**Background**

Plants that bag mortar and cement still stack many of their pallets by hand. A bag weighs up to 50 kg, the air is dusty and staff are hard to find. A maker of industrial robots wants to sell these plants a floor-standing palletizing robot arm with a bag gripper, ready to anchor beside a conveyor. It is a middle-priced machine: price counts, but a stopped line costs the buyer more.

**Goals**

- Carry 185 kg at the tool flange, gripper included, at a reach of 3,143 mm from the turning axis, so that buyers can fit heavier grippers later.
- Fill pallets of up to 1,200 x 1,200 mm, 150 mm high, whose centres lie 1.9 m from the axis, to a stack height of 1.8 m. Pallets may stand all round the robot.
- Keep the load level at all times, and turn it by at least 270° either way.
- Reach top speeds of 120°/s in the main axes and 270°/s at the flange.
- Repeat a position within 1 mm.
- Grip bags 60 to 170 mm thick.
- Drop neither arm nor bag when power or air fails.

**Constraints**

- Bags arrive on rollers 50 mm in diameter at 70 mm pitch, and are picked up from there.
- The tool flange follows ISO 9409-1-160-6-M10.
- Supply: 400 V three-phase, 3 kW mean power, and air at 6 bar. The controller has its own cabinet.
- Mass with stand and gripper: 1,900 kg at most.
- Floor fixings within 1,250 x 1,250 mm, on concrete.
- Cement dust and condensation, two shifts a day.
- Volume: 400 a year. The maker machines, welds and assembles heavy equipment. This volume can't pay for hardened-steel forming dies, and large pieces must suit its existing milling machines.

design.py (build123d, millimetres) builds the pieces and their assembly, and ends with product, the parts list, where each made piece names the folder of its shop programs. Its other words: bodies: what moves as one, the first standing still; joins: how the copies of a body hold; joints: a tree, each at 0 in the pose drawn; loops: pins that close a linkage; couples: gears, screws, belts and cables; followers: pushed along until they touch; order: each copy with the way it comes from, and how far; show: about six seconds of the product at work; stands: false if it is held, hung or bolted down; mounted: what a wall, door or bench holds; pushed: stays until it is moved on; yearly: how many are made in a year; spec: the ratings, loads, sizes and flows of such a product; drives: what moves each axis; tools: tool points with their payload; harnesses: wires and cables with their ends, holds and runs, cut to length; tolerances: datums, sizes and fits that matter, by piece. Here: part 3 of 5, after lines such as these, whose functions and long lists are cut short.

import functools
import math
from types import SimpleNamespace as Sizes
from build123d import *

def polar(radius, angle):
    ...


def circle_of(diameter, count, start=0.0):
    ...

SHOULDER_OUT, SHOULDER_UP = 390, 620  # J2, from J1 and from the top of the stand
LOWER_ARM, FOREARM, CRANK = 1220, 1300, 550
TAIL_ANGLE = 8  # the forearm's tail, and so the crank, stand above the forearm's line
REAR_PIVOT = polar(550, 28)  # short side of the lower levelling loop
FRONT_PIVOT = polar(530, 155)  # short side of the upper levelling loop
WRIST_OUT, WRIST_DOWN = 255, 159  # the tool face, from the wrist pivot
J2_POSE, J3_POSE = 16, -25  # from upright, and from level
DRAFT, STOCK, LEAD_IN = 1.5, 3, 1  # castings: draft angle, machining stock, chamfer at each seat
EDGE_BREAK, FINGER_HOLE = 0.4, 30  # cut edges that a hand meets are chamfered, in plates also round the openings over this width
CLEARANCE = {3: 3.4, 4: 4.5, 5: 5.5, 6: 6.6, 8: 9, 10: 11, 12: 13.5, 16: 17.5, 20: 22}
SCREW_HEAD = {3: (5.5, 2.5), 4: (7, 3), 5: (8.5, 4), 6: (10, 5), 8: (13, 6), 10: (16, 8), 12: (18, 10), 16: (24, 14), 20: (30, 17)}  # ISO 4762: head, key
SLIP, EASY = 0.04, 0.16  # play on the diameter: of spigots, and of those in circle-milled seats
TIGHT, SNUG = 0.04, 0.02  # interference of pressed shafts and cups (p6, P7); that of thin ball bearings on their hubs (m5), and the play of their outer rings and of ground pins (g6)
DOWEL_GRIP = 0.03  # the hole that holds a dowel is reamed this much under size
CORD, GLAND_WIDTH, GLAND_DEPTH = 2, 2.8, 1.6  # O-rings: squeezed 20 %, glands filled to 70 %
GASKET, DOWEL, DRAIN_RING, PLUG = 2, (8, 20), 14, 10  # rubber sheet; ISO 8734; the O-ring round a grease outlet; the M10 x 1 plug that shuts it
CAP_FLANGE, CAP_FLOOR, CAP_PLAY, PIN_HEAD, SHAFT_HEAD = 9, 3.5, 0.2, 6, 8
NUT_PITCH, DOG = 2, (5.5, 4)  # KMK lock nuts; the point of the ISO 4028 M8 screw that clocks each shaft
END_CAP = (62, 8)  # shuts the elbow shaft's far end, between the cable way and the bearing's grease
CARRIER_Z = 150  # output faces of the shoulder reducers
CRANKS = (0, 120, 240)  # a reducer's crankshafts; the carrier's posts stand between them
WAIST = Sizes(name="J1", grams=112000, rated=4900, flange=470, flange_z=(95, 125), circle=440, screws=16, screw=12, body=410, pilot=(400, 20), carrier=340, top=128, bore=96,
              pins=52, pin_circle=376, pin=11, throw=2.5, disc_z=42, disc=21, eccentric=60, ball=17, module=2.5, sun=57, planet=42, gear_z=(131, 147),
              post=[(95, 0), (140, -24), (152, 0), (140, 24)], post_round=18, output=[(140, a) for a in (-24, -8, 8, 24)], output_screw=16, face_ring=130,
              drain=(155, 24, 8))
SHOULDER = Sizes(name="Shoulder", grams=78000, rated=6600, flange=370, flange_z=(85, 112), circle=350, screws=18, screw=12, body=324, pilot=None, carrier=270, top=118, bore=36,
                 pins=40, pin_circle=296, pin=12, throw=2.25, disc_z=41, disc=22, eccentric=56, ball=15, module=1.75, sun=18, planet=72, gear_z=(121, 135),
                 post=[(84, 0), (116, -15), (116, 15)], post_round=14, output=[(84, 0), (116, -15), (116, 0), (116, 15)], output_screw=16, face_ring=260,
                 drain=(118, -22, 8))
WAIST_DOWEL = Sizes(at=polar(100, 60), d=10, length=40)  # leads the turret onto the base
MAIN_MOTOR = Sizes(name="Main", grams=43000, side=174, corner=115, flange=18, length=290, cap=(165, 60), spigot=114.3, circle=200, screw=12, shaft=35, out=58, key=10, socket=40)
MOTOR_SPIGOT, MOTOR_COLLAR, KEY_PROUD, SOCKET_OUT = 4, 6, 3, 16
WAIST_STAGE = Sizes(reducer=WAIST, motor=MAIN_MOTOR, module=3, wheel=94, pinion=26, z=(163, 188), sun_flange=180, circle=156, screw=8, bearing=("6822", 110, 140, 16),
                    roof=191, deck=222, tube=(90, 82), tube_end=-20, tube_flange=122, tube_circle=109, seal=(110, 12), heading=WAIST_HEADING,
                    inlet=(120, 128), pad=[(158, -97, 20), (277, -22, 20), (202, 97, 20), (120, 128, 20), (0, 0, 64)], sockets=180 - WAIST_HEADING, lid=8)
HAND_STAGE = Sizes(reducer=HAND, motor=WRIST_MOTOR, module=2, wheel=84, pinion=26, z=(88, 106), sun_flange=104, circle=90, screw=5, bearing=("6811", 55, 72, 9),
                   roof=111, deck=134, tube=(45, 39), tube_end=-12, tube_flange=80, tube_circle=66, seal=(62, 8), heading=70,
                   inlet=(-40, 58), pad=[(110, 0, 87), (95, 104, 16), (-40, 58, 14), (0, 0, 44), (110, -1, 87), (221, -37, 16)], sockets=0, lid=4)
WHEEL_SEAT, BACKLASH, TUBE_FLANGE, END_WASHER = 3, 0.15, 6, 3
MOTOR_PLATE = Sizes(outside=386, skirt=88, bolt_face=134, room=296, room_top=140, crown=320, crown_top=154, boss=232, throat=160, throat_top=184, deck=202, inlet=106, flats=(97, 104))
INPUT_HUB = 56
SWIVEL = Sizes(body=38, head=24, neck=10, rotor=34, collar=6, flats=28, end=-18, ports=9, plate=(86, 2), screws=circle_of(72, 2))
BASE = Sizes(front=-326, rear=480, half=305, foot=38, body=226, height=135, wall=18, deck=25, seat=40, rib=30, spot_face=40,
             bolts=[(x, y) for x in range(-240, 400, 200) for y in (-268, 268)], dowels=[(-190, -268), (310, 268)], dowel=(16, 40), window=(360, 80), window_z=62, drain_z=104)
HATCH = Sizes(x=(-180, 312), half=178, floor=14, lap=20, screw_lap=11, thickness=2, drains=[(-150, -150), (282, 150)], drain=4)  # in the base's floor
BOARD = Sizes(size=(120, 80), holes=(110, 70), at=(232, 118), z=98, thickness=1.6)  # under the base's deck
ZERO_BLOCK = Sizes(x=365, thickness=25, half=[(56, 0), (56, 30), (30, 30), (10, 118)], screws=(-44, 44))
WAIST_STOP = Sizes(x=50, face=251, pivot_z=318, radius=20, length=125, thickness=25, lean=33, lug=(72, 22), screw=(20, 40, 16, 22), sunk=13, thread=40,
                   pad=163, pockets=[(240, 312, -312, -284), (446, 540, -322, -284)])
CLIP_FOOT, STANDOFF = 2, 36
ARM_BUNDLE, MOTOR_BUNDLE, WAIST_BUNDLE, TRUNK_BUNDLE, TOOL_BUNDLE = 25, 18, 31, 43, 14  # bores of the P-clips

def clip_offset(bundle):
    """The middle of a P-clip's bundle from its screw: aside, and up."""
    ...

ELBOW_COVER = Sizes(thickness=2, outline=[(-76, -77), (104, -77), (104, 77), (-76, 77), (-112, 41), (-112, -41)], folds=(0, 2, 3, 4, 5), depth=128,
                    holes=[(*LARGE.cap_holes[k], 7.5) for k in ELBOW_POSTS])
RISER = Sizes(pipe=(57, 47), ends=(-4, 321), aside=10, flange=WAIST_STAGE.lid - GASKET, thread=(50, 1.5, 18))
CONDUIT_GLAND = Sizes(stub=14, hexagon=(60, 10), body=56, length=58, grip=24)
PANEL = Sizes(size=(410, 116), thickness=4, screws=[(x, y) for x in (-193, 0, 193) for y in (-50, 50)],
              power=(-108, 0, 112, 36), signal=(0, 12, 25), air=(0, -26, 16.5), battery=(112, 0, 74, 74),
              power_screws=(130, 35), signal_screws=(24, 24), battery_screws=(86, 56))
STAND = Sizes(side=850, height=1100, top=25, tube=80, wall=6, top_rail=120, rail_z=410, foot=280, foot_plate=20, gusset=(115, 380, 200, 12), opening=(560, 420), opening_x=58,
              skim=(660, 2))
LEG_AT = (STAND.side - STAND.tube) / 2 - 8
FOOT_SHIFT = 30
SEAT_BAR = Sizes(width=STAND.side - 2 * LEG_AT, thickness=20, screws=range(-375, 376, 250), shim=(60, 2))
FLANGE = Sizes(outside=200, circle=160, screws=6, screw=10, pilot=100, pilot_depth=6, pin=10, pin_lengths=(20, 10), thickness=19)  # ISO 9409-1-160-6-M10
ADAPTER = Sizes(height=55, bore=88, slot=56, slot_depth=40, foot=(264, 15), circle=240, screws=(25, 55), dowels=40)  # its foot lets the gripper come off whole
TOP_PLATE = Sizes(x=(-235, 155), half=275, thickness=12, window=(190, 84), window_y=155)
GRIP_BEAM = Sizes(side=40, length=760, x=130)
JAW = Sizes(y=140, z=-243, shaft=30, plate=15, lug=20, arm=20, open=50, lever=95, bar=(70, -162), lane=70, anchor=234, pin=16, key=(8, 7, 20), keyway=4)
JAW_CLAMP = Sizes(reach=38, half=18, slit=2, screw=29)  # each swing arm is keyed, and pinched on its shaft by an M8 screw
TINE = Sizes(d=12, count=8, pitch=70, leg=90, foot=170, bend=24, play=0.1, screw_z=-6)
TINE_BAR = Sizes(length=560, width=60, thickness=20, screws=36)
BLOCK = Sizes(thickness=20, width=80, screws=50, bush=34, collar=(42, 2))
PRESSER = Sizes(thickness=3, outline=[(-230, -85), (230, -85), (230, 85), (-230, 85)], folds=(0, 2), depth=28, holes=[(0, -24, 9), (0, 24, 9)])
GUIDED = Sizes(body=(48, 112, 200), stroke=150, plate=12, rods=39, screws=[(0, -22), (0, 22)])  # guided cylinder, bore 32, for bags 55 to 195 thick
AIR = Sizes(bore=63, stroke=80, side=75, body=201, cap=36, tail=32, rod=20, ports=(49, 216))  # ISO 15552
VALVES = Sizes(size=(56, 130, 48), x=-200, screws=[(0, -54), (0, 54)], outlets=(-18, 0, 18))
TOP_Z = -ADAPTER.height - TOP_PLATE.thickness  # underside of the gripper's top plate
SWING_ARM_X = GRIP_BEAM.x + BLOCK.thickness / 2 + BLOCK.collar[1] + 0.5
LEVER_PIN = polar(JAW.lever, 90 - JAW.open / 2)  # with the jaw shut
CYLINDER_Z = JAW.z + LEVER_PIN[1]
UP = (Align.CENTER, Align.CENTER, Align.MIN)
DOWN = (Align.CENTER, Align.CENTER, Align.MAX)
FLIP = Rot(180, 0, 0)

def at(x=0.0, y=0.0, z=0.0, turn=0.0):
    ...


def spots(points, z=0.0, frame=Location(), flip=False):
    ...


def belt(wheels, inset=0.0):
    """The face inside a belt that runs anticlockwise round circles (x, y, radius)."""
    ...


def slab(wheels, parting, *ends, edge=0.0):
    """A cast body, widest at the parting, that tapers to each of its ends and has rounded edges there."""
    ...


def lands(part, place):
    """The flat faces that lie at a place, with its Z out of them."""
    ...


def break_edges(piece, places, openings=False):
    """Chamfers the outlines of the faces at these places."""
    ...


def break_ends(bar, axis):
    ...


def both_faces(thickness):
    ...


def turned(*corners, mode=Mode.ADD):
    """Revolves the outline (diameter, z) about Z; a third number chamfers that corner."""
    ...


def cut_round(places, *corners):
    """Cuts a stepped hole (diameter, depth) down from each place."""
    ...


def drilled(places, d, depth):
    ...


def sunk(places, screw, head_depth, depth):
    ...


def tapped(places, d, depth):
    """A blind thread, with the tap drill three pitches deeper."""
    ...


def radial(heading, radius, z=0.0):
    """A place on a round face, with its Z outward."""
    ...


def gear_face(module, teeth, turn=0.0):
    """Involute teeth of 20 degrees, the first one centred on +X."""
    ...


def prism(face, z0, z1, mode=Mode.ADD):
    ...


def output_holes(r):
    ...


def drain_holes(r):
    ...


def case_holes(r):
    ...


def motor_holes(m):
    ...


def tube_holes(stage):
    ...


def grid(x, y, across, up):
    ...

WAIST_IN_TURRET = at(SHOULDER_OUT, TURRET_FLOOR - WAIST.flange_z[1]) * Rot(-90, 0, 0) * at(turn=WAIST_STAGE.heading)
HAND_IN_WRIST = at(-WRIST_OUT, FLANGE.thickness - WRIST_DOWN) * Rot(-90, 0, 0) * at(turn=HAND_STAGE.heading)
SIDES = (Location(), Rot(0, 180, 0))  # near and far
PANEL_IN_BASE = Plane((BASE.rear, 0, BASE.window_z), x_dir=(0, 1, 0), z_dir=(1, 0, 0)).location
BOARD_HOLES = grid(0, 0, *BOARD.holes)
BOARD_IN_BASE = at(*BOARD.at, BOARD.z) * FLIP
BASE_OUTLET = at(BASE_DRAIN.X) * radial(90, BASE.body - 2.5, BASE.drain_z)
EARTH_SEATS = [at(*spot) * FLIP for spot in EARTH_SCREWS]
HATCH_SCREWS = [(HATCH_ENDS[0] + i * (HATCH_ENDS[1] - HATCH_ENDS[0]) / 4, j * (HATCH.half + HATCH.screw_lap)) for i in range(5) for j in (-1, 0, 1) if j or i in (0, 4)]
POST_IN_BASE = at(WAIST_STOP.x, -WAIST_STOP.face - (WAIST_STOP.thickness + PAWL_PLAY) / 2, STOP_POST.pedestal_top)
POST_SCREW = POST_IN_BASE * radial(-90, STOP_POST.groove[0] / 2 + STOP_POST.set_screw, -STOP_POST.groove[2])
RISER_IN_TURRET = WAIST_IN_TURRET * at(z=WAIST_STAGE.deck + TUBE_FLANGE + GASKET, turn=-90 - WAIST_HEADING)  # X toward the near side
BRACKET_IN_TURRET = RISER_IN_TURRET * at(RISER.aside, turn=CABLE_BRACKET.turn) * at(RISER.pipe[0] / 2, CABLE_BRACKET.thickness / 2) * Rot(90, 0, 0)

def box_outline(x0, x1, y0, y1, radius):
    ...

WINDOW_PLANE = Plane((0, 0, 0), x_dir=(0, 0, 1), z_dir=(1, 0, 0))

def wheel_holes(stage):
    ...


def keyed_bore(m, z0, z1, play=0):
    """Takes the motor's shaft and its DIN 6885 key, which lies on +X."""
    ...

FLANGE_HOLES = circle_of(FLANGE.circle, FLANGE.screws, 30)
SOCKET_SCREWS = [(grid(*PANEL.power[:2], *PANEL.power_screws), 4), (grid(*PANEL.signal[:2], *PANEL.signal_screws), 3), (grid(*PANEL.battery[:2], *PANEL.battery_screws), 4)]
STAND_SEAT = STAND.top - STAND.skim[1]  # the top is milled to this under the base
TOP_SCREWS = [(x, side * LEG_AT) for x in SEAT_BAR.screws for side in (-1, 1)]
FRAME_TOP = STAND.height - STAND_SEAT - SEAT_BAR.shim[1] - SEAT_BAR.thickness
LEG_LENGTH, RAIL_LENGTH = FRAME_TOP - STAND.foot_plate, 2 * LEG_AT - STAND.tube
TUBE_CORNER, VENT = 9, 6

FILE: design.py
def box_tube(height, length):
    with BuildPart() as tube:
        with BuildSketch():
            RectangleRounded(STAND.tube, height, TUBE_CORNER)
            RectangleRounded(STAND.tube - 2 * STAND.wall, height - 2 * STAND.wall, TUBE_CORNER - STAND.wall, mode=Mode.SUBTRACT)
        extrude(amount=length)
        break_ends(tube, Axis.Z)  # the sawn ends are deburred by hand
        drilled([at(0, -height / 2, length / 2) * Rot(90, 0, 0)], VENT, STAND.wall)  # vents the tube while it is welded
    return tube.part


def make_stand_leg():
    return box_tube(STAND.tube, LEG_LENGTH)


def make_top_rail():
    return box_tube(STAND.top_rail, RAIL_LENGTH)


def make_lower_rail():
    return box_tube(STAND.tube, RAIL_LENGTH)


def make_stand_top():
    with BuildPart() as top:
        with BuildSketch():
            RectangleRounded(STAND.side, STAND.side, 15)
            with Locations((STAND.opening_x, 0)):
                RectangleRounded(*STAND.opening, 40, mode=Mode.SUBTRACT)  # for the base's hatch
        extrude(amount=STAND.top)
        with Locations((0, 0, STAND_SEAT)):
            Box(STAND.side, *STAND.skim, align=UP, mode=Mode.SUBTRACT)
        chamfer([edge for edge in lands(top.part, at(z=STAND_SEAT))[0].edges() if abs(edge.center().Y) < STAND.skim[0] / 2 - 1], EDGE_BREAK)
        break_edges(top, both_faces(STAND.top), openings=True)
        drilled(spots(BASE.bolts, STAND_SEAT), 20, STAND_SEAT)
        drilled(spots(BASE.dowels, STAND_SEAT), BASE.dowel[0] - DOWEL_GRIP, STAND_SEAT)
        drilled(spots(TOP_SCREWS, STAND.top), CLEARANCE[16], STAND.top)
    return top.part


def make_seat_bar():
    b = SEAT_BAR
    with BuildPart() as bar:
        with BuildSketch():
            RectangleRounded(STAND.side, b.width, 15)
        extrude(amount=b.thickness)
        break_edges(bar, both_faces(b.thickness))
        drilled([at(x, 0, b.thickness) for x in b.screws], 16, b.thickness)
    return bar.part


def make_stand_shim():
    side, thickness = SEAT_BAR.shim
    with BuildPart() as shim:
        with BuildSketch():
            RectangleRounded(side, side, 5)
            Circle(CLEARANCE[16] / 2, mode=Mode.SUBTRACT)
        extrude(amount=thickness)
    return shim.part


def make_stand_foot():
    with BuildPart() as foot:  # with three holes for M20 anchors
        with BuildSketch():
            RectangleRounded(STAND.foot, STAND.foot, 15)
            with Locations(*grid(0, 0, STAND.foot - 70, STAND.foot - 70)[1:]):
                Circle(12, mode=Mode.SUBTRACT)
        extrude(amount=STAND.foot_plate)
    return foot.part


def make_gusset():
    width, height, knee, thickness = STAND.gusset
    with BuildPart() as gusset:
        with BuildSketch():
            Polygon((0, 0), (width, 0), (width, knee), (25, height), (0, height), align=None)
        extrude(amount=thickness)
        break_edges(gusset, both_faces(thickness))
    return gusset.part


# ================================================================ gripper; its plates are drawn with X outward and Y up, the jaw shut
BLOCK_SCREWS = [(x * GRIP_BEAM.x, y * JAW.y + s * BLOCK.screws / 2) for x in (-1, 1) for y in (-1, 1) for s in (-1, 1)]
LUG_SCREWS = (-22, 2)
ANCHOR_SCREWS = [(way * JAW.lane, way * (s - JAW.anchor)) for way in (1, -1) for s in LUG_SCREWS]
VALVE_SCREWS = [(VALVES.x + x, y) for x, y in VALVES.screws]
TINE_PLACES = [(k - (TINE.count - 1) / 2) * TINE.pitch for k in range(TINE.count)]
ARM_PLACES = [way * (SWING_ARM_X + JAW.arm / 2) for way in (-1, 1)]
JAW_HUB, JAW_END = 28, SWING_ARM_X + JAW.arm + 10
CLAMP_SCREW = at(-JAW_CLAMP.screw, JAW_CLAMP.half, JAW.arm / 2) * Rot(-90, 0, 0)
ADAPTER_SCREWS = [polar(ADAPTER.circle / 2, side + way * angle) for side in (0, 180) for way in (1, -1) for angle in ADAPTER.screws]
ADAPTER_DOWELS = circle_of(ADAPTER.circle, 2, ADAPTER.dowels)


def make_adapter():
    f, a = FLANGE, ADAPTER  # mates with ISO 9409-1-160-6-M10
    with BuildPart() as adapter:
        turned((a.bore, -a.height), (a.foot[0], -a.height, 1), (a.foot[0], a.foot[1] - a.height, 1), (f.outside, a.foot[1] - a.height, 3), (f.outside, 0, 1),
               (f.pilot - SLIP, 0), (f.pilot - SLIP, f.pilot_depth - 1, 0.5), (a.bore, f.pilot_depth - 1, 1))
        sunk(spots(FLANGE_HOLES, -a.height, flip=True), f.screw, f.screw + 1, a.height)
        drilled(spots(ADAPTER_SCREWS, -a.height, flip=True), CLEARANCE[8], a.foot[1])
        drilled(spots(ADAPTER_DOWELS, -a.height, flip=True), DOWEL[0], a.foot[1])
        drilled([at(f.circle / 2)], f.pin - DOWEL_GRIP, a.height)
        with Locations((0, 0, -a.height)):
            Box(a.foot[0], a.slot, a.slot_depth, align=(Align.MAX, Align.CENTER, Align.MIN), mode=Mode.SUBTRACT)  # lets the tool lines out
    return adapter.part

def make_top_plate():
    p = TOP_PLATE
    with BuildPart() as plate:
        with BuildSketch():
            with Locations((sum(p.x) / 2, 0)):
                RectangleRounded(p.x[1] - p.x[0], 2 * p.half, 20)
            with Locations((0, p.window_y), (0, -p.window_y)):
                RectangleRounded(*p.window, 12, mode=Mode.SUBTRACT)  # for the hoses
        extrude(amount=p.thickness)
        break_edges(plate, both_faces(p.thickness), openings=True)
        for points, d in ((ADAPTER_SCREWS, 8), (ADAPTER_DOWELS, DOWEL[0] - DOWEL_GRIP), ([*BLOCK_SCREWS, *ANCHOR_SCREWS, *GUIDED.screws], CLEARANCE[8]), (VALVE_SCREWS, 5)):
            drilled(spots(points, p.thickness), d, p.thickness)
    return plate.part


def make_gripper_beam():
    side = GRIP_BEAM.side
    with BuildPart() as beam:  # slotted profile 40 x 40, slot 8
        with BuildSketch():
            Rectangle(side, side)
            with PolarLocations(side / 2, 2):
                Polygon((0, -4), (0, 4), (-4, 4), (-4, 10), (-7, 10), (-12, 5), (-12, -5), (-7, -10), (-4, -10), (-4, -4), align=None, mode=Mode.SUBTRACT)
        extrude(amount=GRIP_BEAM.length / 2, both=True)
        break_ends(beam, Axis.Z)  # in the slots by hand
        drilled([at(0, side / 2, y) * Rot(-90, 0, 0) for x, y in BLOCK_SCREWS if x > 0], CLEARANCE[8], side)
    return beam.part


def make_bearing_block():
    top = TOP_Z - GRIP_BEAM.side - JAW.z
    with BuildPart() as block:
        prism(belt([(0, 0, JAW_HUB + 4), (BLOCK.width / 2 - 5, top - 5, 5), (5 - BLOCK.width / 2, top - 5, 5)]), 0, BLOCK.thickness)
        drilled([at(z=BLOCK.thickness)], BLOCK.bush, BLOCK.thickness)
        tapped([at(way * BLOCK.screws / 2, top, BLOCK.thickness / 2) * Rot(-90, 0, 0) for way in (-1, 1)], 8, 20)
    return block.part


def swing_arm_blank():
    (x, y), c, half = JAW.bar, JAW_CLAMP, TINE_BAR.width / 2 - 6
    with BuildPart() as arm:
        prism(belt([(0, 0, JAW_HUB), (-35, -100, -62), (x - half, y + 6, 6), (x + half, y + 6, 6), (-22, -105, 128)]), 0, JAW.arm)
        prism(belt(box_outline(-c.reach, 0, -c.half, c.half, 2)), 0, JAW.arm)
        drilled([at(z=JAW.arm)], JAW.shaft - STOCK, JAW.arm)
    return arm.part


def make_swing_arm():
    (x, y), c = JAW.bar, JAW_CLAMP
    with BuildPart() as arm:
        add(swing_arm_blank())
        drilled([at(z=JAW.arm)], JAW.shaft, JAW.arm)
        Box(JAW.shaft / 2 + KEY_PROUD + 0.3, JAW.key[0], JAW.arm, align=(Align.MIN, Align.CENTER, Align.MIN), mode=Mode.SUBTRACT)
        Box(c.reach, c.slit, JAW.arm, align=(Align.MAX, Align.CENTER, Align.MIN), mode=Mode.SUBTRACT)
        cut_round([CLAMP_SCREW], (CLEARANCE[8], 0), (CLEARANCE[8], c.half), (8, c.half), (8, 2 * c.half))
        tapped([at(x + way * TINE_BAR.screws / 2, y, JAW.arm / 2) * Rot(90, 0, 0) for way in (-1, 1)], 8, 16)
    return arm.part


def make_jaw_lever():
    with BuildPart() as lever:  # welded to its shaft, with a fillet of 5 all round on both sides
        prism(belt([(0, 0, JAW_HUB), (*LEVER_PIN, 19)]), 0, JAW.plate)
        drilled([at(z=JAW.plate)], JAW.shaft + 0.2, JAW.plate)
        drilled([at(*LEVER_PIN, JAW.plate)], JAW.pin, JAW.plate)
    return lever.part


def make_cylinder_lug():
    top = TOP_Z - CYLINDER_Z
    with BuildPart() as lug:  # fits the cylinder's rear clevis, ISO 15552 AB6
        prism(belt([(0, 0, 19), (LUG_SCREWS[1] + 8, top - 5, 5), (LUG_SCREWS[0] - 9, top - 5, 5)]), 0, JAW.lug)
        drilled([at(z=JAW.lug)], JAW.pin, JAW.lug)
        tapped([at(x, top, JAW.lug / 2) * Rot(-90, 0, 0) for x in LUG_SCREWS], 8, 16)
    return lug.part


def make_jaw_shaft():
    width, _, length = JAW.key
    with BuildPart() as shaft:  # bright bar h9, with DIN 6885 keyways
        turned((0, -JAW_END), (JAW.shaft - SLIP, -JAW_END, 1), (JAW.shaft - SLIP, JAW_END, 1), (0, JAW_END))
        with BuildSketch(WINDOW_PLANE.offset(JAW.shaft / 2)):
            with Locations(*[(z, 0) for z in ARM_PLACES]):
                SlotOverall(length + width, width)
        extrude(amount=-JAW.keyway, mode=Mode.SUBTRACT)
    return shaft.part


BAR_SCREWS = [(x, way * TINE_BAR.screws / 2) for x in ARM_PLACES for way in (-1, 1)]
TINE_SCREWS = [at(x) * radial(90, TINE_BAR.width / 2, TINE.screw_z) for x in TINE_PLACES]
TINE_THREAD = radial(90, TINE.d / 2, TINE.screw_z)


def make_tine_bar():
    b = TINE_BAR
    with BuildPart() as bar:
        Box(b.length, b.width, b.thickness, align=DOWN)
        break_ends(bar, Axis.X)
        drilled([at(x) for x in TINE_PLACES], TINE.d + TINE.play, b.thickness)
        drilled(TINE_SCREWS, CLEARANCE[5], b.width / 2)
        drilled(spots(BAR_SCREWS), CLEARANCE[8], b.thickness)
    return bar.part


def make_tine():
    with BuildPart() as tine:
        with BuildLine():
            FilletPolyline((0, 0, 0), (0, 0, -TINE.leg), (0, -TINE.foot, -TINE.leg), radius=TINE.bend)
        with BuildSketch():
            Circle(TINE.d / 2)
        sweep()
        chamfer(tine.faces().filter_by(GeomType.PLANE).edges(), 1)
        drilled([TINE_THREAD], 5, TINE.d)
    return tine.part


def race(r):
    """The main bearings: outside diameter, width, and the heights at which the two begin."""
    return r.carrier + 2 * r.ball + 6, r.ball + 4, (r.disc_z - r.ball - 5, r.disc_z + 2 * r.disc + 2)


def crank_spots(r):
    return [polar(r.module * (r.sun + r.planet) / 2, angle) for angle in CRANKS]


def post_faces(r, grown=0.0):
    return [belt([(*polar(radius, crank + 60 + angle), r.post_round + grown) for radius, angle in r.post]) for crank in CRANKS]


def make_reducer_case(r):
    (low, high), (seat, width, (first, second)) = r.flange_z, race(r)
    pilot = [(r.pilot[0] - EASY, high), (r.pilot[0] - EASY, high + r.pilot[1], 0.5), (seat, high + r.pilot[1])] if r.pilot else [(seat, high)]
    with BuildPart() as case:
        turned((seat, first - 7), (r.body - EASY, first - 7, 1), (r.body - EASY, low), (r.flange - SLIP, low, 1), (r.flange - SLIP, high, 1.5), *pilot,
               (seat, second), (r.pin_circle, second), (r.pin_circle, first + width), (seat, first + width))
        with Locations(*spots(circle_of(r.pin_circle, r.pins, 90), first + width)):
            Cylinder(r.pin / 2, second - first - width, align=UP)
        drilled(spots(case_holes(r), high), CLEARANCE[r.screw], high - low)
        gland(o_ring_circle(r), high - GLAND_DEPTH)
    return case.part


def gland(circle, z):
    inner, outer = circle - GLAND_WIDTH, circle + GLAND_WIDTH
    turned((inner, z), (outer, z), (outer, z + GLAND_DEPTH), (inner, z + GLAND_DEPTH), mode=Mode.SUBTRACT)


def o_ring_circle(r):
    return r.circle - CLEARANCE[r.screw] - 7


def make_o_ring(circle):
    with BuildPart() as ring:
        Torus(circle / 2, CORD / 2)
    return ring.part


def make_reducer_carrier(r):
    _, width, starts = race(r)
    low, high = starts[0] + width, starts[1]
    with BuildPart() as carrier:
        turned((r.bore, 0), (r.carrier - EASY, 0, 1.5), (r.carrier - EASY, low), (r.bore, low))
        for face in post_faces(r):
            prism(face, low, high)
        turned((r.bore, high), (r.carrier - EASY, high), (r.carrier - EASY, r.top), (r.bore, r.top))
        with Locations(*[(0, 0, z + width / 2) for z in starts]):
            Torus(r.carrier / 2 + 0.35 * r.ball, r.ball / 2 + 0.1, mode=Mode.SUBTRACT)
        drilled(spots(crank_spots(r), r.top), 0.75 * r.eccentric + 0.1, r.top - 7)
        gland(r.face_ring, 0)
        drilled(spots(drain_holes(r), flip=True), r.drain[2], low)
        if r is WAIST:
            drilled([at(*WAIST_DOWEL.at) * FLIP], WAIST_DOWEL.d + 2 * EASY, WAIST_DOWEL.length / 2 + 2)
        if r.pilot:
            drilled(spots(drain_holes(r), flip=True), DRAIN_RING + GLAND_WIDTH, GLAND_DEPTH)
            drilled(spots(output_holes(r), flip=True), r.output_screw, 2 * r.output_screw + 2)
            drilled([at(z=r.top)], r.bore + 12.1, 12)
        else:
            sunk(spots(output_holes(r), r.top), r.output_screw, r.output_screw + 1, r.top)
    return carrier.part


def make_main_bearing(r):
    seat, width, _ = race(r)
    with BuildPart() as ring:  # with a few of its balls and no cage
        turned((r.carrier + 1.3 * r.ball, 0), (seat, 0), (seat, width), (r.carrier + 1.3 * r.ball, width))
        with Locations(*spots(circle_of(r.carrier + 0.7 * r.ball, 16), width / 2)):
            Sphere(r.ball / 2)
    return ring.part


def make_cycloid_disc(r):
    """One lobe fewer than the case has pins; the valley on +Y lies fully in mesh."""
    def flank(t):
        centre = Vector(polar(r.pin_circle / 2, 90 + t)) - Vector(polar(r.throw, 90 + r.pins * t))
        out = Vector(polar(r.pin_circle / 2, 90 + t)) - Vector(polar(r.throw * r.pins, 90 + r.pins * t))
        return centre - out.normalized() * (r.pin / 2 + 0.1)

    lobe = 360 / (r.pins - 1)
    steps = (0, 0.04, 0.1, 0.2, 0.34, 0.5, 0.66, 0.8, 0.9, 0.96, 1)
    with BuildPart() as disc:
        prism(Face(Wire([Edge.make_spline([flank(lobe * (k + s)) for s in steps]) for k in range(r.pins - 1)]),
                   [Wire.make_circle(r.bore / 2 + 4), *[face.outer_wire() for face in post_faces(r, r.throw + 0.5)],
                    *[Wire.make_circle(r.eccentric / 2 + 0.05, Plane((x, y, 0))) for x, y in crank_spots(r)]]), 0, r.disc)
    return disc.part


def make_crankshaft(r):
    with BuildPart() as crank:  # its needle and taper rollers are drawn as one with it
        turned((0, 7.1), (0.75 * r.eccentric, 7.1), (0.75 * r.eccentric, r.gear_z[0]), (0, r.gear_z[0]))
        with Locations((0, r.throw, r.disc_z), (0, -r.throw, r.disc_z + r.disc + 1)):
            Cylinder(r.eccentric / 2, r.disc, align=UP)
        prism(gear_face(r.module, r.planet, 180 + 180 / r.planet), *r.gear_z)
    return crank.part


def make_hollow_sun(stage):
    r, top = stage.reducer, stage.z[0] + WHEEL_SEAT
    with BuildPart() as sun:
        prism(gear_face(r.module, r.sun), *r.gear_z)
        turned((0, r.top - 11.9), (r.bore + 12, r.top - 11.9), (r.bore + 12, r.gear_z[1] + 2), (stage.sun_flange - SLIP, r.gear_z[1] + 2), (stage.sun_flange - SLIP, top, 1), (0, top))
        drilled([at(z=top)], r.bore, top)
        drilled(spots(wheel_holes(stage), top), stage.screw, top - r.gear_z[1] - 2)
    return sun.part


def make_input_sun():
    r, top = SHOULDER, MOTOR_PLATE.deck - MOTOR_COLLAR
    with BuildPart() as sun:
        prism(gear_face(r.module, r.sun), r.top + 1, r.gear_z[1] + 3)
        turned((0, r.gear_z[1] + 3), (INPUT_HUB, r.gear_z[1] + 3, 3), (INPUT_HUB, top, 1), (0, top))
        keyed_bore(MAIN_MOTOR, MOTOR_PLATE.deck - MAIN_MOTOR.out - 1, top)
        drilled([at(z=top)], CLEARANCE[8], top)
    return sun.part


# ================================================================ bought: servo motors
def motor_sockets(m):
    """The mouths of the power and encoder sockets, which face +X, and their sizes."""
    return [((m.side / 2 + SOCKET_OUT, -m.side / 10, 0.72 * m.length), m.socket), ((m.side / 2 + SOCKET_OUT, m.side / 10, 0.92 * m.length), 12)]


def make_motor_housing(m):
    with BuildPart() as housing:
        with BuildSketch():
            Rectangle(m.side, m.side)
            Circle(m.corner, mode=Mode.INTERSECT)
            with Locations(*motor_holes(m)):
                Circle(CLEARANCE[m.screw] / 2, mode=Mode.SUBTRACT)
        extrude(amount=m.flange)
        with BuildSketch(Plane.XY.offset(m.flange)):
            RegularPolygon(m.side / 2 - 1, 8, major_radius=False, rotation=22.5)
        extrude(amount=m.length - m.flange)
        Cylinder((m.spigot - SLIP) / 2, MOTOR_SPIGOT, align=DOWN)
        for mouth, size in motor_sockets(m):
            with Locations(Pos(mouth) * Rot(0, 90, 0)):
                Cylinder(size / 2, SOCKET_OUT + 2, align=DOWN)
        cut_round([at(z=m.length)], (m.shaft + 31, 0), (m.shaft + 31, 14), (m.side - 20, 14), (m.side - 20, m.length - m.flange - 4),
                  (m.shaft + 31, m.length - m.flange - 4), (m.shaft + 31, m.length - 2), (m.shaft + 5.2, m.length - 2), (m.shaft + 5.2, m.length + MOTOR_SPIGOT))
        gland(m.spigot + 8, 0)
    return housing.part


def make_motor_stator(m):
    start, end = m.flange + 0.1 * m.length, 0.64 * m.length
    with BuildPart() as stator:
        turned((0.58 * m.side, start), (m.side - 20, start), (m.side - 20, end), (0.58 * m.side, end))
        with Locations((0, 0, (start + end) / 2)), PolarLocations(0.355 * m.side, 12):
            Box(0.1 * m.side, 0.14 * m.side, end - start + 0.1 * m.length)
    return stator.part


def make_motor_rotor(m):
    start, end, journal = m.flange + 0.1 * m.length, 0.64 * m.length, m.shaft + 5
    with BuildPart() as rotor:
        turned((0, 24 - m.out), (8, 24 - m.out), (8, -m.out), (m.shaft, -m.out, 1), (m.shaft, -MOTOR_COLLAR), (journal, -MOTOR_COLLAR), (journal, start),
               (0.58 * m.side - 1.6, start), (0.58 * m.side - 1.6, end), (journal, end), (journal, m.length), (10, m.length), (10, m.length + 12), (0, m.length + 12))
        with Locations((m.shaft / 2, 0, -(m.out + MOTOR_COLLAR) / 2)):
            Box(2 * KEY_PROUD, m.key - SLIP, m.out - MOTOR_COLLAR - 8)
    return rotor.part


def make_motor_bearing(m):
    with BuildPart() as bearing:
        turned((m.shaft + 5.05, 0), (m.shaft + 31, 0, 1), (m.shaft + 31, 14, 1), (m.shaft + 5.05, 14))
    return bearing.part


def make_motor_brake(m):
    low, high = 0.72 * m.length, m.length - 14
    with BuildPart() as brake:
        turned((m.shaft + 6, low), (m.side - 30, low), (m.side - 30, low + 4), (m.side - 46, low + 4), (m.side - 46, low + 9), (m.side - 30, low + 9), (m.side - 30, high),
               (m.shaft + 33, high), (m.shaft + 33, high - 1), (m.shaft + 6, high - 1))
    return brake.part


def make_motor_encoder(m):
    with BuildPart() as encoder:
        turned((10.2, m.length), (m.cap[0] - 40, m.length), (m.cap[0] - 40, m.length + 14), (m.cap[0] - 26, m.length + 14), (m.cap[0] - 26, m.length + 15.6),
               (0, m.length + 15.6), (0, m.length + 13), (10.2, m.length + 13))
        with Locations((0, 0, m.length + 15.6)), PolarLocations(m.cap[0] / 5, 3):
            Box(14, 14, 2, align=UP)
    return encoder.part


def make_motor_cap(m):
    d, height = m.cap
    with BuildPart() as cap:
        turned((d - 6, m.length), (d, m.length), (d - 6, m.length + 0.75 * height, 6), (0.58 * d, m.length + 0.75 * height), (0.54 * d, m.length + height, 3),
               (0, m.length + height), (0, m.length + height - 3), (0.5 * d, m.length + height - 3), (0.5 * d, m.length + 0.75 * height - 3), (d - 12, m.length + 0.75 * height - 3, 5))
        with Locations((0, 0, m.length + 0.75 * height)), PolarLocations(0.37 * d, 4, 45):
            Cylinder(3.5, 3, align=UP)
    return cap.part


# ================================================================ bought: bearings, seals and small parts
RACE_ANGLE = 14


def raceway(p, z):
    return p.outside - 0.42 * (p.outside - p.bore) + 2 * z * math.tan(math.radians(RACE_ANGLE))


def make_bearing_cup(p):
    with BuildPart() as cup:
        turned((raceway(p, 0), 0), (p.outside, 0, 0.5), (p.outside, p.cup, 0.6), (raceway(p, p.cup), p.cup))
    return cup.part


def make_bearing_cone(p):
    roller = 0.21 * (p.outside - p.bore)
    low, high = 0.16 * p.width, 0.82 * p.width
    with BuildPart() as cone:
        turned((p.bore, 0, 1), (p.ring - 2, 0), (p.ring - 2, low - 1), (raceway(p, low) - 2 * roller, low), (raceway(p, high) - 2 * roller, high),
               ((p.bore + p.outside) / 2, high + 1), ((p.bore + p.outside) / 2, p.width), (p.bore, p.width, 1))
        with Locations(*[at(turn=20 * k) * at(raceway(p, 0.47 * p.width) / 2 - 0.525 * roller, 0, 0.47 * p.width) * Rot(0, RACE_ANGLE, 0) for k in range(18)]):
            Cylinder(roller / 2, 0.56 * p.width)
    return cone.part


def make_outer_spacer(p):
    with BuildPart() as ring:  # grooved and drilled for the grease
        turned((p.cup_back, 0), (p.outside - CAP_PLAY, 0), (p.outside - CAP_PLAY, 1), (p.outside - 3, p.spacer / 2), (p.outside - CAP_PLAY, p.spacer - 1),
               (p.outside - CAP_PLAY, p.spacer), (p.cup_back, p.spacer))
        drilled([radial(angle + 60, p.outside / 2, p.spacer / 2) for angle in CRANKS], 0.4 * p.spacer, 10)
    return ring.part


def make_ball_race(stage, outer):
    _, bore, outside, width = stage.bearing
    middle = (bore + outside) / 2 + 0.1 * outer
    track, seat = [(middle + 4 * (k == 2), k * width / 4) for k in range(5)], outside if outer else bore
    with BuildPart() as ring:
        turned(*track, (seat, width, 0.6), (seat, 0, 0.6))
    return ring.part


def make_lip_seal(shaft, outside, width):
    room = outside - shaft
    with BuildPart() as seal:
        turned((shaft + 0.3 * room, 0), (outside, 0, 0.5), (outside, width), (outside - 0.25 * room, width), (outside - 0.25 * room, 0.3 * width),
               (shaft + 0.4 * room, 0.3 * width), (shaft + 0.3 * room, 0.95 * width), (shaft, 0.7 * width))
    return seal.part


def make_end_cap():
    d, width = END_CAP
    with BuildPart() as cup:
        turned((0, 0), (d, 0), (d, width, 1), (d - 5, width), (d - 5, 2), (0, 2))
    return cup.part


def make_lock_nut(p):
    outside, height = p.nut
    with BuildPart() as nut:
        turned((p.bore, 0), (outside, 0, 3), (outside, height, 1), (p.bore, height))
        with PolarLocations(outside / 2, 4):
            Box(6, 8, height, align=UP, mode=Mode.SUBTRACT)
    return nut.part


def hexagon(across_flats, z0, z1, mode=Mode.ADD):
    prism(Face(Wire.make_polygon(circle_of(across_flats / math.cos(math.radians(30)), 6))), z0, z1, mode)


def make_screw(d, length):
    head, key = SCREW_HEAD[d]
    with BuildPart() as screw:
        turned((0, -length), (d, -length, 0.5), (d, 0), (head, 0), (head, d, d / 10), (0, d))
        hexagon(key, 0.45 * d, d, Mode.SUBTRACT)
    return screw.part


def make_button_screw():
    with BuildPart() as screw:  # ISO 7380 M8 x 12: its round head spares the bag
        turned((0, -12), (8, -12, 0.5), (8, 0), (14, 0), (14, 4.4), (0, 4.4))
        fillet(screw.edges().sort_by(Axis.Z)[-1], 3.8)
        hexagon(5, 1.8, 4.4, Mode.SUBTRACT)
    return screw.part


def make_nut(d, across_flats, height):
    with BuildPart() as nut:
        hexagon(across_flats, 0, height)
        drilled([at(z=height)], d, height)
    return nut.part


def make_washer(bore, outside, thickness):
    with BuildPart() as washer:
        turned((bore, 0), (outside, 0), (outside, thickness), (bore, thickness))
    return washer.part


def make_dowel(d, length):
    with BuildPart() as pin:
        turned((0, 0), (d, 0, 0.5), (d, length, 0.5), (0, length))
    return pin.part


def make_diamond_pin(d, shank, head):
    """Its head is relieved along X, toward the pilot or the round dowel, so it sets only the turn"""
    with BuildPart() as pin:
        add(make_dowel(d, shank))
        with BuildSketch(Plane.XY.offset(shank)):
            Circle((d - SNUG) / 2)
            Polygon((0.4 * d, 0), (0, 0.7 * d), (-0.4 * d, 0), (0, -0.7 * d), align=None, mode=Mode.INTERSECT)
        extrude(amount=head)
    return pin.part


def make_set_screw(length):
    with BuildPart() as screw:
        turned((0, -length), (DOG[0], -length), (DOG[0], DOG[1] - length), (8, DOG[1] - length, 0.8), (8, 0, 0.5), (0, 0))
        hexagon(4, -5, 0, Mode.SUBTRACT)
    return screw.part


def make_pawl_screw():
    d, length, thread, reach = WAIST_STOP.screw
    with BuildPart() as screw:
        turned((0, -reach), (thread, -reach, 1), (thread, 0), (d - 2 * SLIP, 0), (d - 2 * SLIP, length), (1.5 * d, length), (1.5 * d, length + 14, 1), (0, length + 14))
        hexagon(10, length + 6, length + 14, Mode.SUBTRACT)
    return screw.part


def make_jaw_key():
    width, height, length = JAW.key
    with BuildPart() as key:
        Box(length, width, height, align=UP)
    return key.part


def make_standoff():
    with BuildPart() as post:
        hexagon(10, 0, STANDOFF)
        Cylinder(3, 10, align=DOWN)
        drilled([at(z=STANDOFF)], 6, 14)
    return post.part


def make_long_standoff():
    with BuildPart() as post:
        hexagon(10, 0, ELBOW_COVER.depth + 2)
        Cylinder(3, 20, align=DOWN)
        drilled([at(z=ELBOW_COVER.depth + 2)], 6, 14)
    return post.part


def make_p_clip(bundle):
    aside, up = clip_offset(bundle)
    with BuildPart() as clip:
        with BuildSketch(Plane.YZ):
            with Locations((-7, 0)):
                Rectangle(aside + 7, CLIP_FOOT, align=(Align.MIN, Align.MIN))
            with Locations((aside, up)):
                Circle(up - 0.1)
                Circle(bundle / 2 + 0.05, mode=Mode.SUBTRACT)
        extrude(amount=7.5, both=True)
        drilled([at(z=CLIP_FOOT)], 6.4, CLIP_FOOT)
    return clip.part


def make_conduit_gland():
    g, d = CONDUIT_GLAND, RISER.thread[0]
    with BuildPart() as body:  # its rubber insert grips and seals the bundle, and its socket takes the conduit
        turned((WAIST_BUNDLE, -g.stub, 4), (d, -g.stub), (d, 0), (g.body, 0), (g.body, g.length, 3), (TRUNK_BUNDLE, g.length), (TRUNK_BUNDLE, g.grip), (WAIST_BUNDLE, g.grip))
        hexagon(g.hexagon[0], 0, g.hexagon[1])
        drilled([at(z=g.hexagon[1])], WAIST_BUNDLE, g.hexagon[1])
    return body.part


def make_buffer(b):
    with BuildPart() as buffer:
        turned((0, -b.stud[1]), (b.stud[0], -b.stud[1]), (b.stud[0], 0), (b.d, 0), (b.d, b.height, 2), (0, b.height))
    return buffer.part


def make_grease_nipple():
    with BuildPart() as nipple:
        turned((0, -5.5), (6, -5.5), (6, 3), (4.5, 5), (6.5, 8), (4, 10.5), (0, 10.5))
        hexagon(7, 0, 3)
    return nipple.part


def make_grease_plug():
    with BuildPart() as plug:
        turned((0, -9), (PLUG, -9, 0.5), (PLUG, -1), (0, -1))
        hexagon(5, -5, 0, Mode.SUBTRACT)
    return plug.part


# ================================================================ bought: what the connector panel carries; z = 0 is its outer face
SOCKET_FLANGE, POWER_BACK, POWER_HOOD, SIGNAL_BACK, SIGNAL_PLUG, UNION_OUT = 4, 18, 86, 14, 76, 20
BATTERY_BACK, BATTERY_LID = 58, 12


def flange_plate(width, height, screws, d):
    prism(belt(box_outline(-width / 2, width / 2, -height / 2, height / 2, 3)), 0, SOCKET_FLANGE)
    drilled(spots(grid(0, 0, *screws), SOCKET_FLANGE), CLEARANCE[d], SOCKET_FLANGE)


def make_power_socket():
    with BuildPart() as socket:
        flange_plate(141, 46, PANEL.power_screws, 4)
        prism(belt(box_outline(-55, 55, -17, 17, 3)), -POWER_BACK, 26)
    return socket.part


def make_power_hood():
    with BuildPart() as hood:
        add(slab(box_outline(-58, 58, -28, 28, 8), 26, POWER_HOOD - 16, edge=5))
        turned((0, 30), (46, 30), (46, POWER_HOOD, 3), (0, POWER_HOOD))
    return hood.part


def make_signal_socket():
    with BuildPart() as socket:
        flange_plate(32, 32, PANEL.signal_screws, 3)
        turned((0, -SIGNAL_BACK), (23, -SIGNAL_BACK), (23, 18), (0, 18))
    return socket.part


def make_signal_plug():
    with BuildPart() as plug:
        turned((0, 18), (27, 18), (27, 56), (20, 60), (20, SIGNAL_PLUG, 2), (0, SIGNAL_PLUG))
    return plug.part


def make_air_union():
    with BuildPart() as union:
        hexagon(19, 0, 5)
        turned((0, -UNION_OUT), (16, -UNION_OUT), (16, UNION_OUT, 1), (0, UNION_OUT))
        drilled([at(z=UNION_OUT)], 8, 2 * UNION_OUT)
    return union.part


def make_battery_box():
    with BuildPart() as box:
        flange_plate(98, 80, PANEL.battery_screws, 4)
        prism(belt(box_outline(-36.5, 36.5, -36.5, 36.5, 4)), -BATTERY_BACK, SOCKET_FLANGE)
        drilled(spots(grid(0, 0, 35, 35), SOCKET_FLANGE), 34.4, 60)
        drilled([at(z=SOCKET_FLANGE)], 4, 10)
    return box.part


def make_battery_lid():
    with BuildPart() as lid:
        add(slab(box_outline(-37, 37, -37, 37, 6), SOCKET_FLANGE, BATTERY_LID, edge=2))
        drilled(spots(grid(0, 0, 35, 35), SOCKET_FLANGE + 1.5), 34.4, 1.5)
        drilled([at(z=BATTERY_LID)], CLEARANCE[4], BATTERY_LID)
    return lid.part


def make_cell():
    with BuildPart() as cell:
        turned((0, 0), (33, 0, 1), (33, 60, 1), (9, 60), (9, 61.5), (0, 61.5))
    return cell.part


# ================================================================ bought: the gripper's pneumatics
OPEN_PIN = JAW.anchor + JAW.y - LEVER_PIN[0]  # between a jaw cylinder's pins, rod drawn in
FITTING, CLEVIS, HOLDING_VALVE, PORT_THREAD = 20, 32, 32, (16.66, 1.337)  # G 3/8
ROD_CLEVIS, REAR_CLEVIS = Sizes(across=CLEVIS, gap=16), Sizes(across=51, gap=21)  # ISO 8140 for M16 x 1.5, and ISO 15552 AB6 for bore 63
SHUT_PORT, PILOT_PORT = at(AIR.ports[0], AIR.side / 2) * Rot(-90, 0, 0), radial(0, 0, 9)
PILOT_FEED, OPEN_PORT = (at(AIR.ports[1], AIR.side / 2 + up) * Rot(0, -90, 0) for up in (PILOT_PORT.position.Z, 23))


def clevis(fork, x, way, back, slot):
    """A fork about the pin at x, whose back lies toward way."""
    with Locations((x + way * (back - CLEVIS / 2) / 2, 0)):
        Box(back + CLEVIS / 2, CLEVIS, fork.across)
    with Locations((x, 0)):
        Box(2 * slot, CLEVIS, fork.gap, mode=Mode.SUBTRACT)
        Cylinder(JAW.pin / 2, fork.across, mode=Mode.SUBTRACT)


def fitting(place, d=12):
    with Locations(place):
        Cylinder(d / 2, FITTING, align=UP)


def make_cylinder_barrel():
    """Along X from its rear pin, ports up."""
    a = AIR
    with BuildPart() as barrel:
        clevis(REAR_CLEVIS, 0, 1, a.tail, 24)
        for start, length, side in ((a.tail, a.cap, a.side), (a.tail, a.body, a.side - 5), (a.tail + a.body - a.cap, a.cap, a.side)):
            with BuildSketch(Plane.YZ.offset(start)):
                RectangleRounded(side, side, 7)
            extrude(amount=length)
        with Locations(at(a.tail + a.body) * Rot(0, 90, 0)):
            Cylinder(22.5, 27, align=UP)
        cut_round([at(a.tail + a.body + 27) * Rot(0, 90, 0)], (a.rod + 0.1, 0), (a.rod + 0.1, 27 + a.cap), (a.bore, 27 + a.cap), (a.bore, 27 + a.body - a.cap))
        drilled([SHUT_PORT], PORT_THREAD[0], 12)
        with Locations(at(a.ports[1], a.side / 2) * Rot(-90, 0, 0)):
            Cylinder(8, HOLDING_VALVE, align=UP)
        for branch in (OPEN_PORT, PILOT_FEED):
            fitting(branch)
    return barrel.part


def make_holding_valve():
    with BuildPart() as valve:  # traps the air behind the piston until the opening line is pressed
        turned((0, -9), (PORT_THREAD[0], -9), (PORT_THREAD[0], 0), (22, 0), (22, 20, 1), (12, 20), (12, HOLDING_VALVE), (0, HOLDING_VALVE))
        fitting(PILOT_PORT, 10)
    return valve.part


def make_cylinder_rod():
    a = AIR
    with BuildPart() as rod:
        with Locations(at(a.tail + a.cap) * Rot(0, 90, 0)):
            Cylinder(a.bore / 2 - 0.05, a.body - 2 * a.cap - a.stroke, align=UP)
            Cylinder(a.rod / 2, OPEN_PIN - a.tail - a.cap - 40, align=UP)
        clevis(ROD_CLEVIS, OPEN_PIN, -1, 56, 38)
    return rod.part


def make_clevis_pin(fork):
    half = fork.across / 2
    with BuildPart() as pin:
        turned((0, -half - 5), (JAW.pin - SLIP, -half - 5, 1), (JAW.pin - SLIP, -half - 1.1), (15.2, -half - 1.1), (15.2, -half), (JAW.pin - SLIP, -half),
               (JAW.pin - SLIP, half), (22, half), (22, half + 4, 1), (0, half + 4))
    return pin.part


def make_circlip():
    with BuildPart() as clip:
        turned((15.2, 0), (20, 0), (20, 1), (15.2, 1))
        Box(12, 2, 2, align=(Align.MIN, Align.CENTER, Align.CENTER), mode=Mode.SUBTRACT)
    return clip.part


def make_jaw_bush():
    collar, thickness = BLOCK.collar
    with BuildPart() as bush:
        turned((JAW.shaft + 0.02, -BLOCK.thickness), (BLOCK.bush, -BLOCK.thickness), (BLOCK.bush, 0), (collar, 0), (collar, thickness), (JAW.shaft + 0.02, thickness))
    return bush.part


GUIDED_PORTS = [at(-17, way * GUIDED.body[1] / 2, -50) * Rot(-90 * way, 0, 0) for way in (1, -1)]


def make_guided_body():
    g, length = GUIDED, GUIDED.body[2]
    with BuildPart() as body:
        Box(*g.body, align=DOWN)
        drilled([at(0, way * g.rods, -4) for way in (1, -1)], 16.1, length)
        cut_round([at()], (32, 15), (32, length - 15), (16.1, length - 15), (16.1, length))
        drilled(spots(g.screws), 8, 16)
        for place in GUIDED_PORTS:
            fitting(place)
    return body.part


def make_guided_slide():
    g, length = GUIDED, GUIDED.body[2]
    with BuildPart() as slide:
        with Locations((0, 0, -length - 6)):
            Box(*g.body[:2], g.plate, align=DOWN)
            with Locations((0, -g.rods), (0, 0), (0, g.rods)):
                Cylinder(8, length - 9, align=UP)
        with Locations((0, 0, -15)):
            Cylinder(15.95, length - 30 - g.stroke, align=DOWN)
        drilled([at(x, y, -length - 6) for x, y, _ in PRESSER.holes], 8, g.plate)
    return slide.part


VALVE_OUTLETS = [at(x, way * VALVES.size[1] / 2, 30) * Rot(-90 * way, 0, 0) for way in (1, -1) for x in VALVES.outlets]
VALVE_INLETS = [at(VALVES.size[0] / 2 - 10, y, 14) * Rot(0, 90, 0) for y in (-12, 12)]  # air, and the M12 socket


def make_valve_terminal():
    width, length, height = VALVES.size
    with BuildPart() as block:
        Box(width, length, height, align=UP)
        with Locations((-width / 4, 0, height), (width / 4, 0, height)):
            Box(width / 2 - 4, length - 40, 24, align=UP)
        for place in (*VALVE_OUTLETS, *VALVE_INLETS):
            fitting(place)
        drilled(spots(VALVES.screws, height), CLEARANCE[5], height)
    return block.part


SWIVEL_SEAT = HAND_STAGE.deck + TUBE_FLANGE
SWIVEL_INLETS = [at(turn=100) * at(SWIVEL.body / 2 + 8 - FITTING, way * SWIVEL.ports, SWIVEL_SEAT + SWIVEL.head) * Rot(0, 90, 0) for way in (1, -1)]  # air, and the M12 socket
SWIVEL_OUTLETS = [at(0, way * SWIVEL.ports, SWIVEL.end) * FLIP for way in (-1, 1)]


def make_swivel_stator():
    s, stage = SWIVEL, HAND_STAGE
    top = SWIVEL_SEAT + s.head + 10
    with BuildPart() as stator:
        turned((s.rotor + 0.1, s.neck), (s.body, s.neck, 1), (s.body, SWIVEL_SEAT), (stage.tube_flange, SWIVEL_SEAT), (stage.tube_flange, SWIVEL_SEAT + stage.lid),
               (s.body, SWIVEL_SEAT + stage.lid), (s.body, top, 2), (0, top), (0, stage.deck), (s.rotor + 2.1, stage.deck), (s.rotor + 2.1, stage.deck - s.collar), (s.rotor + 0.1, stage.deck - s.collar))
        drilled(spots(tube_holes(stage), SWIVEL_SEAT + stage.lid), CLEARANCE[5], stage.lid)
        for inlet in SWIVEL_INLETS:
            fitting(inlet)
    return stator.part


def make_swivel_rotor():
    s, top = SWIVEL, HAND_STAGE.deck
    with BuildPart() as rotor:
        turned((0, s.end), (s.rotor, s.end, 0.5), (s.rotor, top - s.collar), (s.rotor + 2, top - s.collar), (s.rotor + 2, top - 0.1), (0, top - 0.1))
        with Locations(*[(way * (s.flats + s.rotor) / 2, 0, s.end) for way in (1, -1)]):
            Box(s.rotor, s.rotor, 8, align=UP, mode=Mode.SUBTRACT)
    return rotor.part


# ================================================================ where everything stands, and the order in which it goes together
BASE_AT = at(z=STAND.height)
TURRET_AT = Plane.XZ.location * at(-SHOULDER_OUT, STAND.height + SHOULDER_UP)
ARM_AT = TURRET_AT * at(turn=90 + J2_POSE)
ELBOW_AT = TURRET_AT * at(*polar(LOWER_ARM, 90 + J2_POSE))
FOREARM_AT = ELBOW_AT * at(turn=-J3_POSE)
CRANK_AT = TURRET_AT * at(turn=TAIL_ANGLE - J3_POSE)
ROD_AT = TURRET_AT * at(*polar(CRANK, TAIL_ANGLE - J3_POSE), 0, 90 + J2_POSE)
REAR_LINK_AT = TURRET_AT * at(*REAR_PIVOT, 0, 90 + J2_POSE)
FRONT_LINK_AT = ELBOW_AT * at(*FRONT_PIVOT, 0, 180 - J3_POSE)
WRIST_AT = ELBOW_AT * at(*polar(FOREARM, 180 - J3_POSE))
TOOL_AT = Pos((WRIST_AT * at(-WRIST_OUT, -WRIST_DOWN)).position)
DRIVE_AT = {"J1": TURRET_AT * WAIST_IN_TURRET, "J2": TURRET_AT * at(z=CARRIER_Z), "J3": TURRET_AT * SIDES[1] * at(z=CARRIER_Z), "J4": WRIST_AT * HAND_IN_WRIST}
PANEL_AT = BASE_AT * PANEL_IN_BASE * at(z=GASKET + PANEL.thickness)
BRACKET_AT = TURRET_AT * BRACKET_IN_TURRET
RISER_AT = TURRET_AT * RISER_IN_TURRET

GLAND_AT = RISER_AT * at(RISER.aside, 0, RISER.ends[1])
SWIVEL_AT = TOOL_AT * at(z=FLANGE.thickness)
VALVES_AT = TOOL_AT * at(VALVES.x, 0, -ADAPTER.height)
JAW_SIDES = {"far": TOOL_AT * Plane.YZ.location, "near": TOOL_AT * at(turn=180) * Plane.YZ.location}
CYLINDER_AT = {side: frame * at(-JAW.anchor, CYLINDER_Z, JAW.lane) for side, frame in JAW_SIDES.items()}

PLACES, BODIES, JOINS, JOINTS, COUPLES, MOTORS, CLIPS = {}, {}, [], [], [], {}, {}


def point(frame, x=0.0, y=0.0, z=0.0):
    return [round(v, 4) for v in (frame * at(x, y, z)).position]


def way(frame, x=0.0, y=0.0, z=1.0):
    return [round(v, 6) for v in (frame * at(x, y, z)).position - frame.position]


def copy(piece, body, place):
    """Enters one more copy of a piece, and gives its name."""
    PLACES.setdefault(piece, []).append(place)
    BODIES.setdefault(body, []).append(f"{piece}-{len(PLACES[piece])}")
    return BODIES[body][-1]


def hinge(name, on, frame, moves=None, **more):
    JOINTS.append({"name": name, "type": "hinge", "on": on, "moves": moves or name, "at": point(frame), "axis": way(frame), **more})


class Bench(list):
    """Steps of assembly. A piece comes in along its own Z unless another way is given."""

    def step(self, names, come, travel):
        self.append({"put": names, "path": come} if isinstance(come[0], list) else {"put": names, "from": come, "travel": travel})
        return names

    def put(self, piece, body, *places, come=None, travel=150, join=None):
        names = self.step([copy(piece, body, place) for place in places], come or way(places[0]), travel)
        JOINS.extend([name, *join] for name in names if join)
        return names[0]

    def screws(self, d, length, body, places, come=None):
        """Class 12.9. From M5 up they go in with thread lock, which also seals the threads that open into a grease room."""
        return self.put(f"Screw M{d}x{length}" + ", thread lock" * (d >= 5), body, *places, come=come, travel=length + 30)

    def group(self, name, bench, come, travel):
        self.append({"group": name, "steps": bench})
        self.step([f"@{name}"], come, travel)


def build_stand(order):
    """MAG fillet welds all round each butt; the seat bars are screwed to a jig plate while they are welded."""
    corners, legs = [at(turn=90 * k) for k in range(4)], []
    for corner in corners:
        foot = order.put("Stand foot", "base", corner * at(LEG_AT + FOOT_SHIFT, LEG_AT + FOOT_SHIFT))
        heel = corner * at(LEG_AT, LEG_AT, STAND.foot_plate)
        legs.append(order.put("Stand leg", "base", heel, join=(foot, "weld")))
        for turn in (0, 90):
            gusset = order.put("Gusset", "base", heel * at(turn=turn) * at(STAND.tube / 2, STAND.gusset[3] / 2) * Rot(90, 0, 0), come=[0, 0, 1], travel=1100, join=(legs[-1], "weld"))
            JOINS.append([gusset, foot, "weld"])
    upper = []
    for piece, z in (("Lower rail", STAND.rail_z), ("Top rail", FRAME_TOP - STAND.top_rail / 2)):
        upper = [order.put(piece, "base", corner * at(LEG_AT, RAIL_LENGTH / 2, z) * Rot(90, 0, 0), come=way(corner, 1, 0, 0), travel=300, join=(legs[k], "weld")) for k, corner in enumerate(corners)]
        JOINS.extend([rail, legs[k - 1], "weld"] for k, rail in enumerate(upper))
    for k, side in ((1, 1), (3, -1)):
        bar = order.put("Seat bar", "base", at(0, side * LEG_AT, FRAME_TOP))
        JOINS.extend([bar, under, "weld"] for under in (upper[k], legs[k], legs[k - 1]))
    order.put("Stand shim", "base", *spots(TOP_SCREWS, FRAME_TOP + SEAT_BAR.thickness))
    top = order.put("Stand top", "base", BASE_AT * at(z=-STAND_SEAT))
    order.screws(16, 45, "base", spots(TOP_SCREWS, STAND.skim[1], BASE_AT))
    (x0, y0), (x1, y1) = BASE.dowels
    for piece, spot in zip(("Base dowel", "Base diamond pin"), BASE.dowels):
        order.put(piece, "base", BASE_AT * at(*spot, -BASE.dowel[1] / 2, math.degrees(math.atan2(y1 - y0, x1 - x0))), join=(top, "press"))


def clip(order, name, piece, body, place, post=False, come=None):
    """A P-clip under a screw, or under a standoff that also carries a cover."""
    CLIPS[name] = order.put(piece, body, place, come=come, travel=40), place
    if post:
        order.put("Standoff", body, place * at(z=CLIP_FOOT), travel=40)
    else:
        order.screws(6, 12, body, [place * at(z=CLIP_FOOT)])


def build_base(order):
    bench = Bench()
    base = bench.put("Base", "base", BASE_AT)
    bench.put("J1 tube seal", "base", DRIVE_AT["J1"] * at(z=-WAIST_STAGE.seal[1] - 2), join=(base, "press"))
    bench.put("Waist dowel", "base", DRIVE_AT["J1"] * at(*WAIST_DOWEL.at, -WAIST_DOWEL.length / 2), join=(base, "press"))
    bench.put("Grease plug", "base", BASE_AT * BASE_OUTLET, travel=40)
    bench.put("Stop post", "base", BASE_AT * POST_IN_BASE)
    bench.put("Post set screw, thread lock", "base", BASE_AT * POST_SCREW, travel=60)
    bench.put("Junction board", "base", BASE_AT * BOARD_IN_BASE)
    bench.screws(3, 8, "base", spots(BOARD_HOLES, BOARD.thickness, BASE_AT * BOARD_IN_BASE))
    block = BASE_AT * at(ZERO_BLOCK.x, 0, BASE.height)
    bench.put("Dowel", "base", block * at(z=-DOWEL[1] / 2), join=(base, "press"))
    bench.put("Zero block", "base", block * at(0, ZERO_BLOCK.thickness / 2) * Rot(90, 0, 0), come=[0, 0, 1])
    bench.screws(8, 45, "base", [block * at(x, 0, ZERO_BLOCK.half[1][1]) for x in ZERO_BLOCK.screws])
    order.group("base", bench, [0, 0, 1], 200)
    order.screws(20, 60, "base", spots(BASE.bolts, BASE.foot, BASE_AT))


def close_base(order):
    """The panel is wired outside, on the harness's slack; then the hatch is shut."""
    order.put("Earth screw", "base", *[BASE_AT * seat * at(z=1) for seat in EARTH_SEATS], travel=30)  # each over one ring lug, on a bare face; toothed washers are left off
    bench, battery, union = Bench(), PANEL_AT * at(*PANEL.battery[:2]), PANEL_AT * at(*PANEL.air[:2])
    panel = bench.put("Connector panel", "base", PANEL_AT * at(z=-PANEL.thickness))
    bench.put("Panel gasket", "base", BASE_AT * PANEL_IN_BASE, come=way(PANEL_AT, z=-1), join=(panel, "glue"))
    for spot, pieces in ((PANEL.power, ("Power socket", "Power hood")), (PANEL.signal, ("Signal socket", "Signal plug"))):
        bench.step([copy(piece, "base", PANEL_AT * at(*spot[:2])) for piece in pieces], way(PANEL_AT), 60)
    bench.put("Battery box", "base", battery)
    bench.put("Battery cell", "base", *spots(grid(0, 0, 35, 35), SOCKET_FLANGE - 60, battery))
    bench.put("Battery lid", "base", battery)
    bench.screws(4, 16, "base", [battery * at(z=BATTERY_LID)])
    for points, d in SOCKET_SCREWS:
        bench.screws(d, 8, "base", spots(points, SOCKET_FLANGE, PANEL_AT))
    bench.put("Air union", "base", union)
    bench.put("Union nut", "base", union * at(z=-PANEL.thickness) * FLIP, travel=30)
    order.group("panel", bench, way(PANEL_AT), 100)
    order.screws(6, 16, "base", spots(PANEL.screws, 0, PANEL_AT))
    bench, hatch = Bench(), BASE_AT * at(z=-GASKET - HATCH.thickness)
    cover = bench.put("Base cover", "base", hatch)
    bench.put("Cover gasket", "base", BASE_AT * at(z=-GASKET), join=(cover, "glue"))
    order.group("base cover", bench, [0, 0, -1], 200)
    order.screws(6, 16, "base", spots(HATCH_SCREWS, 0, hatch, flip=True))
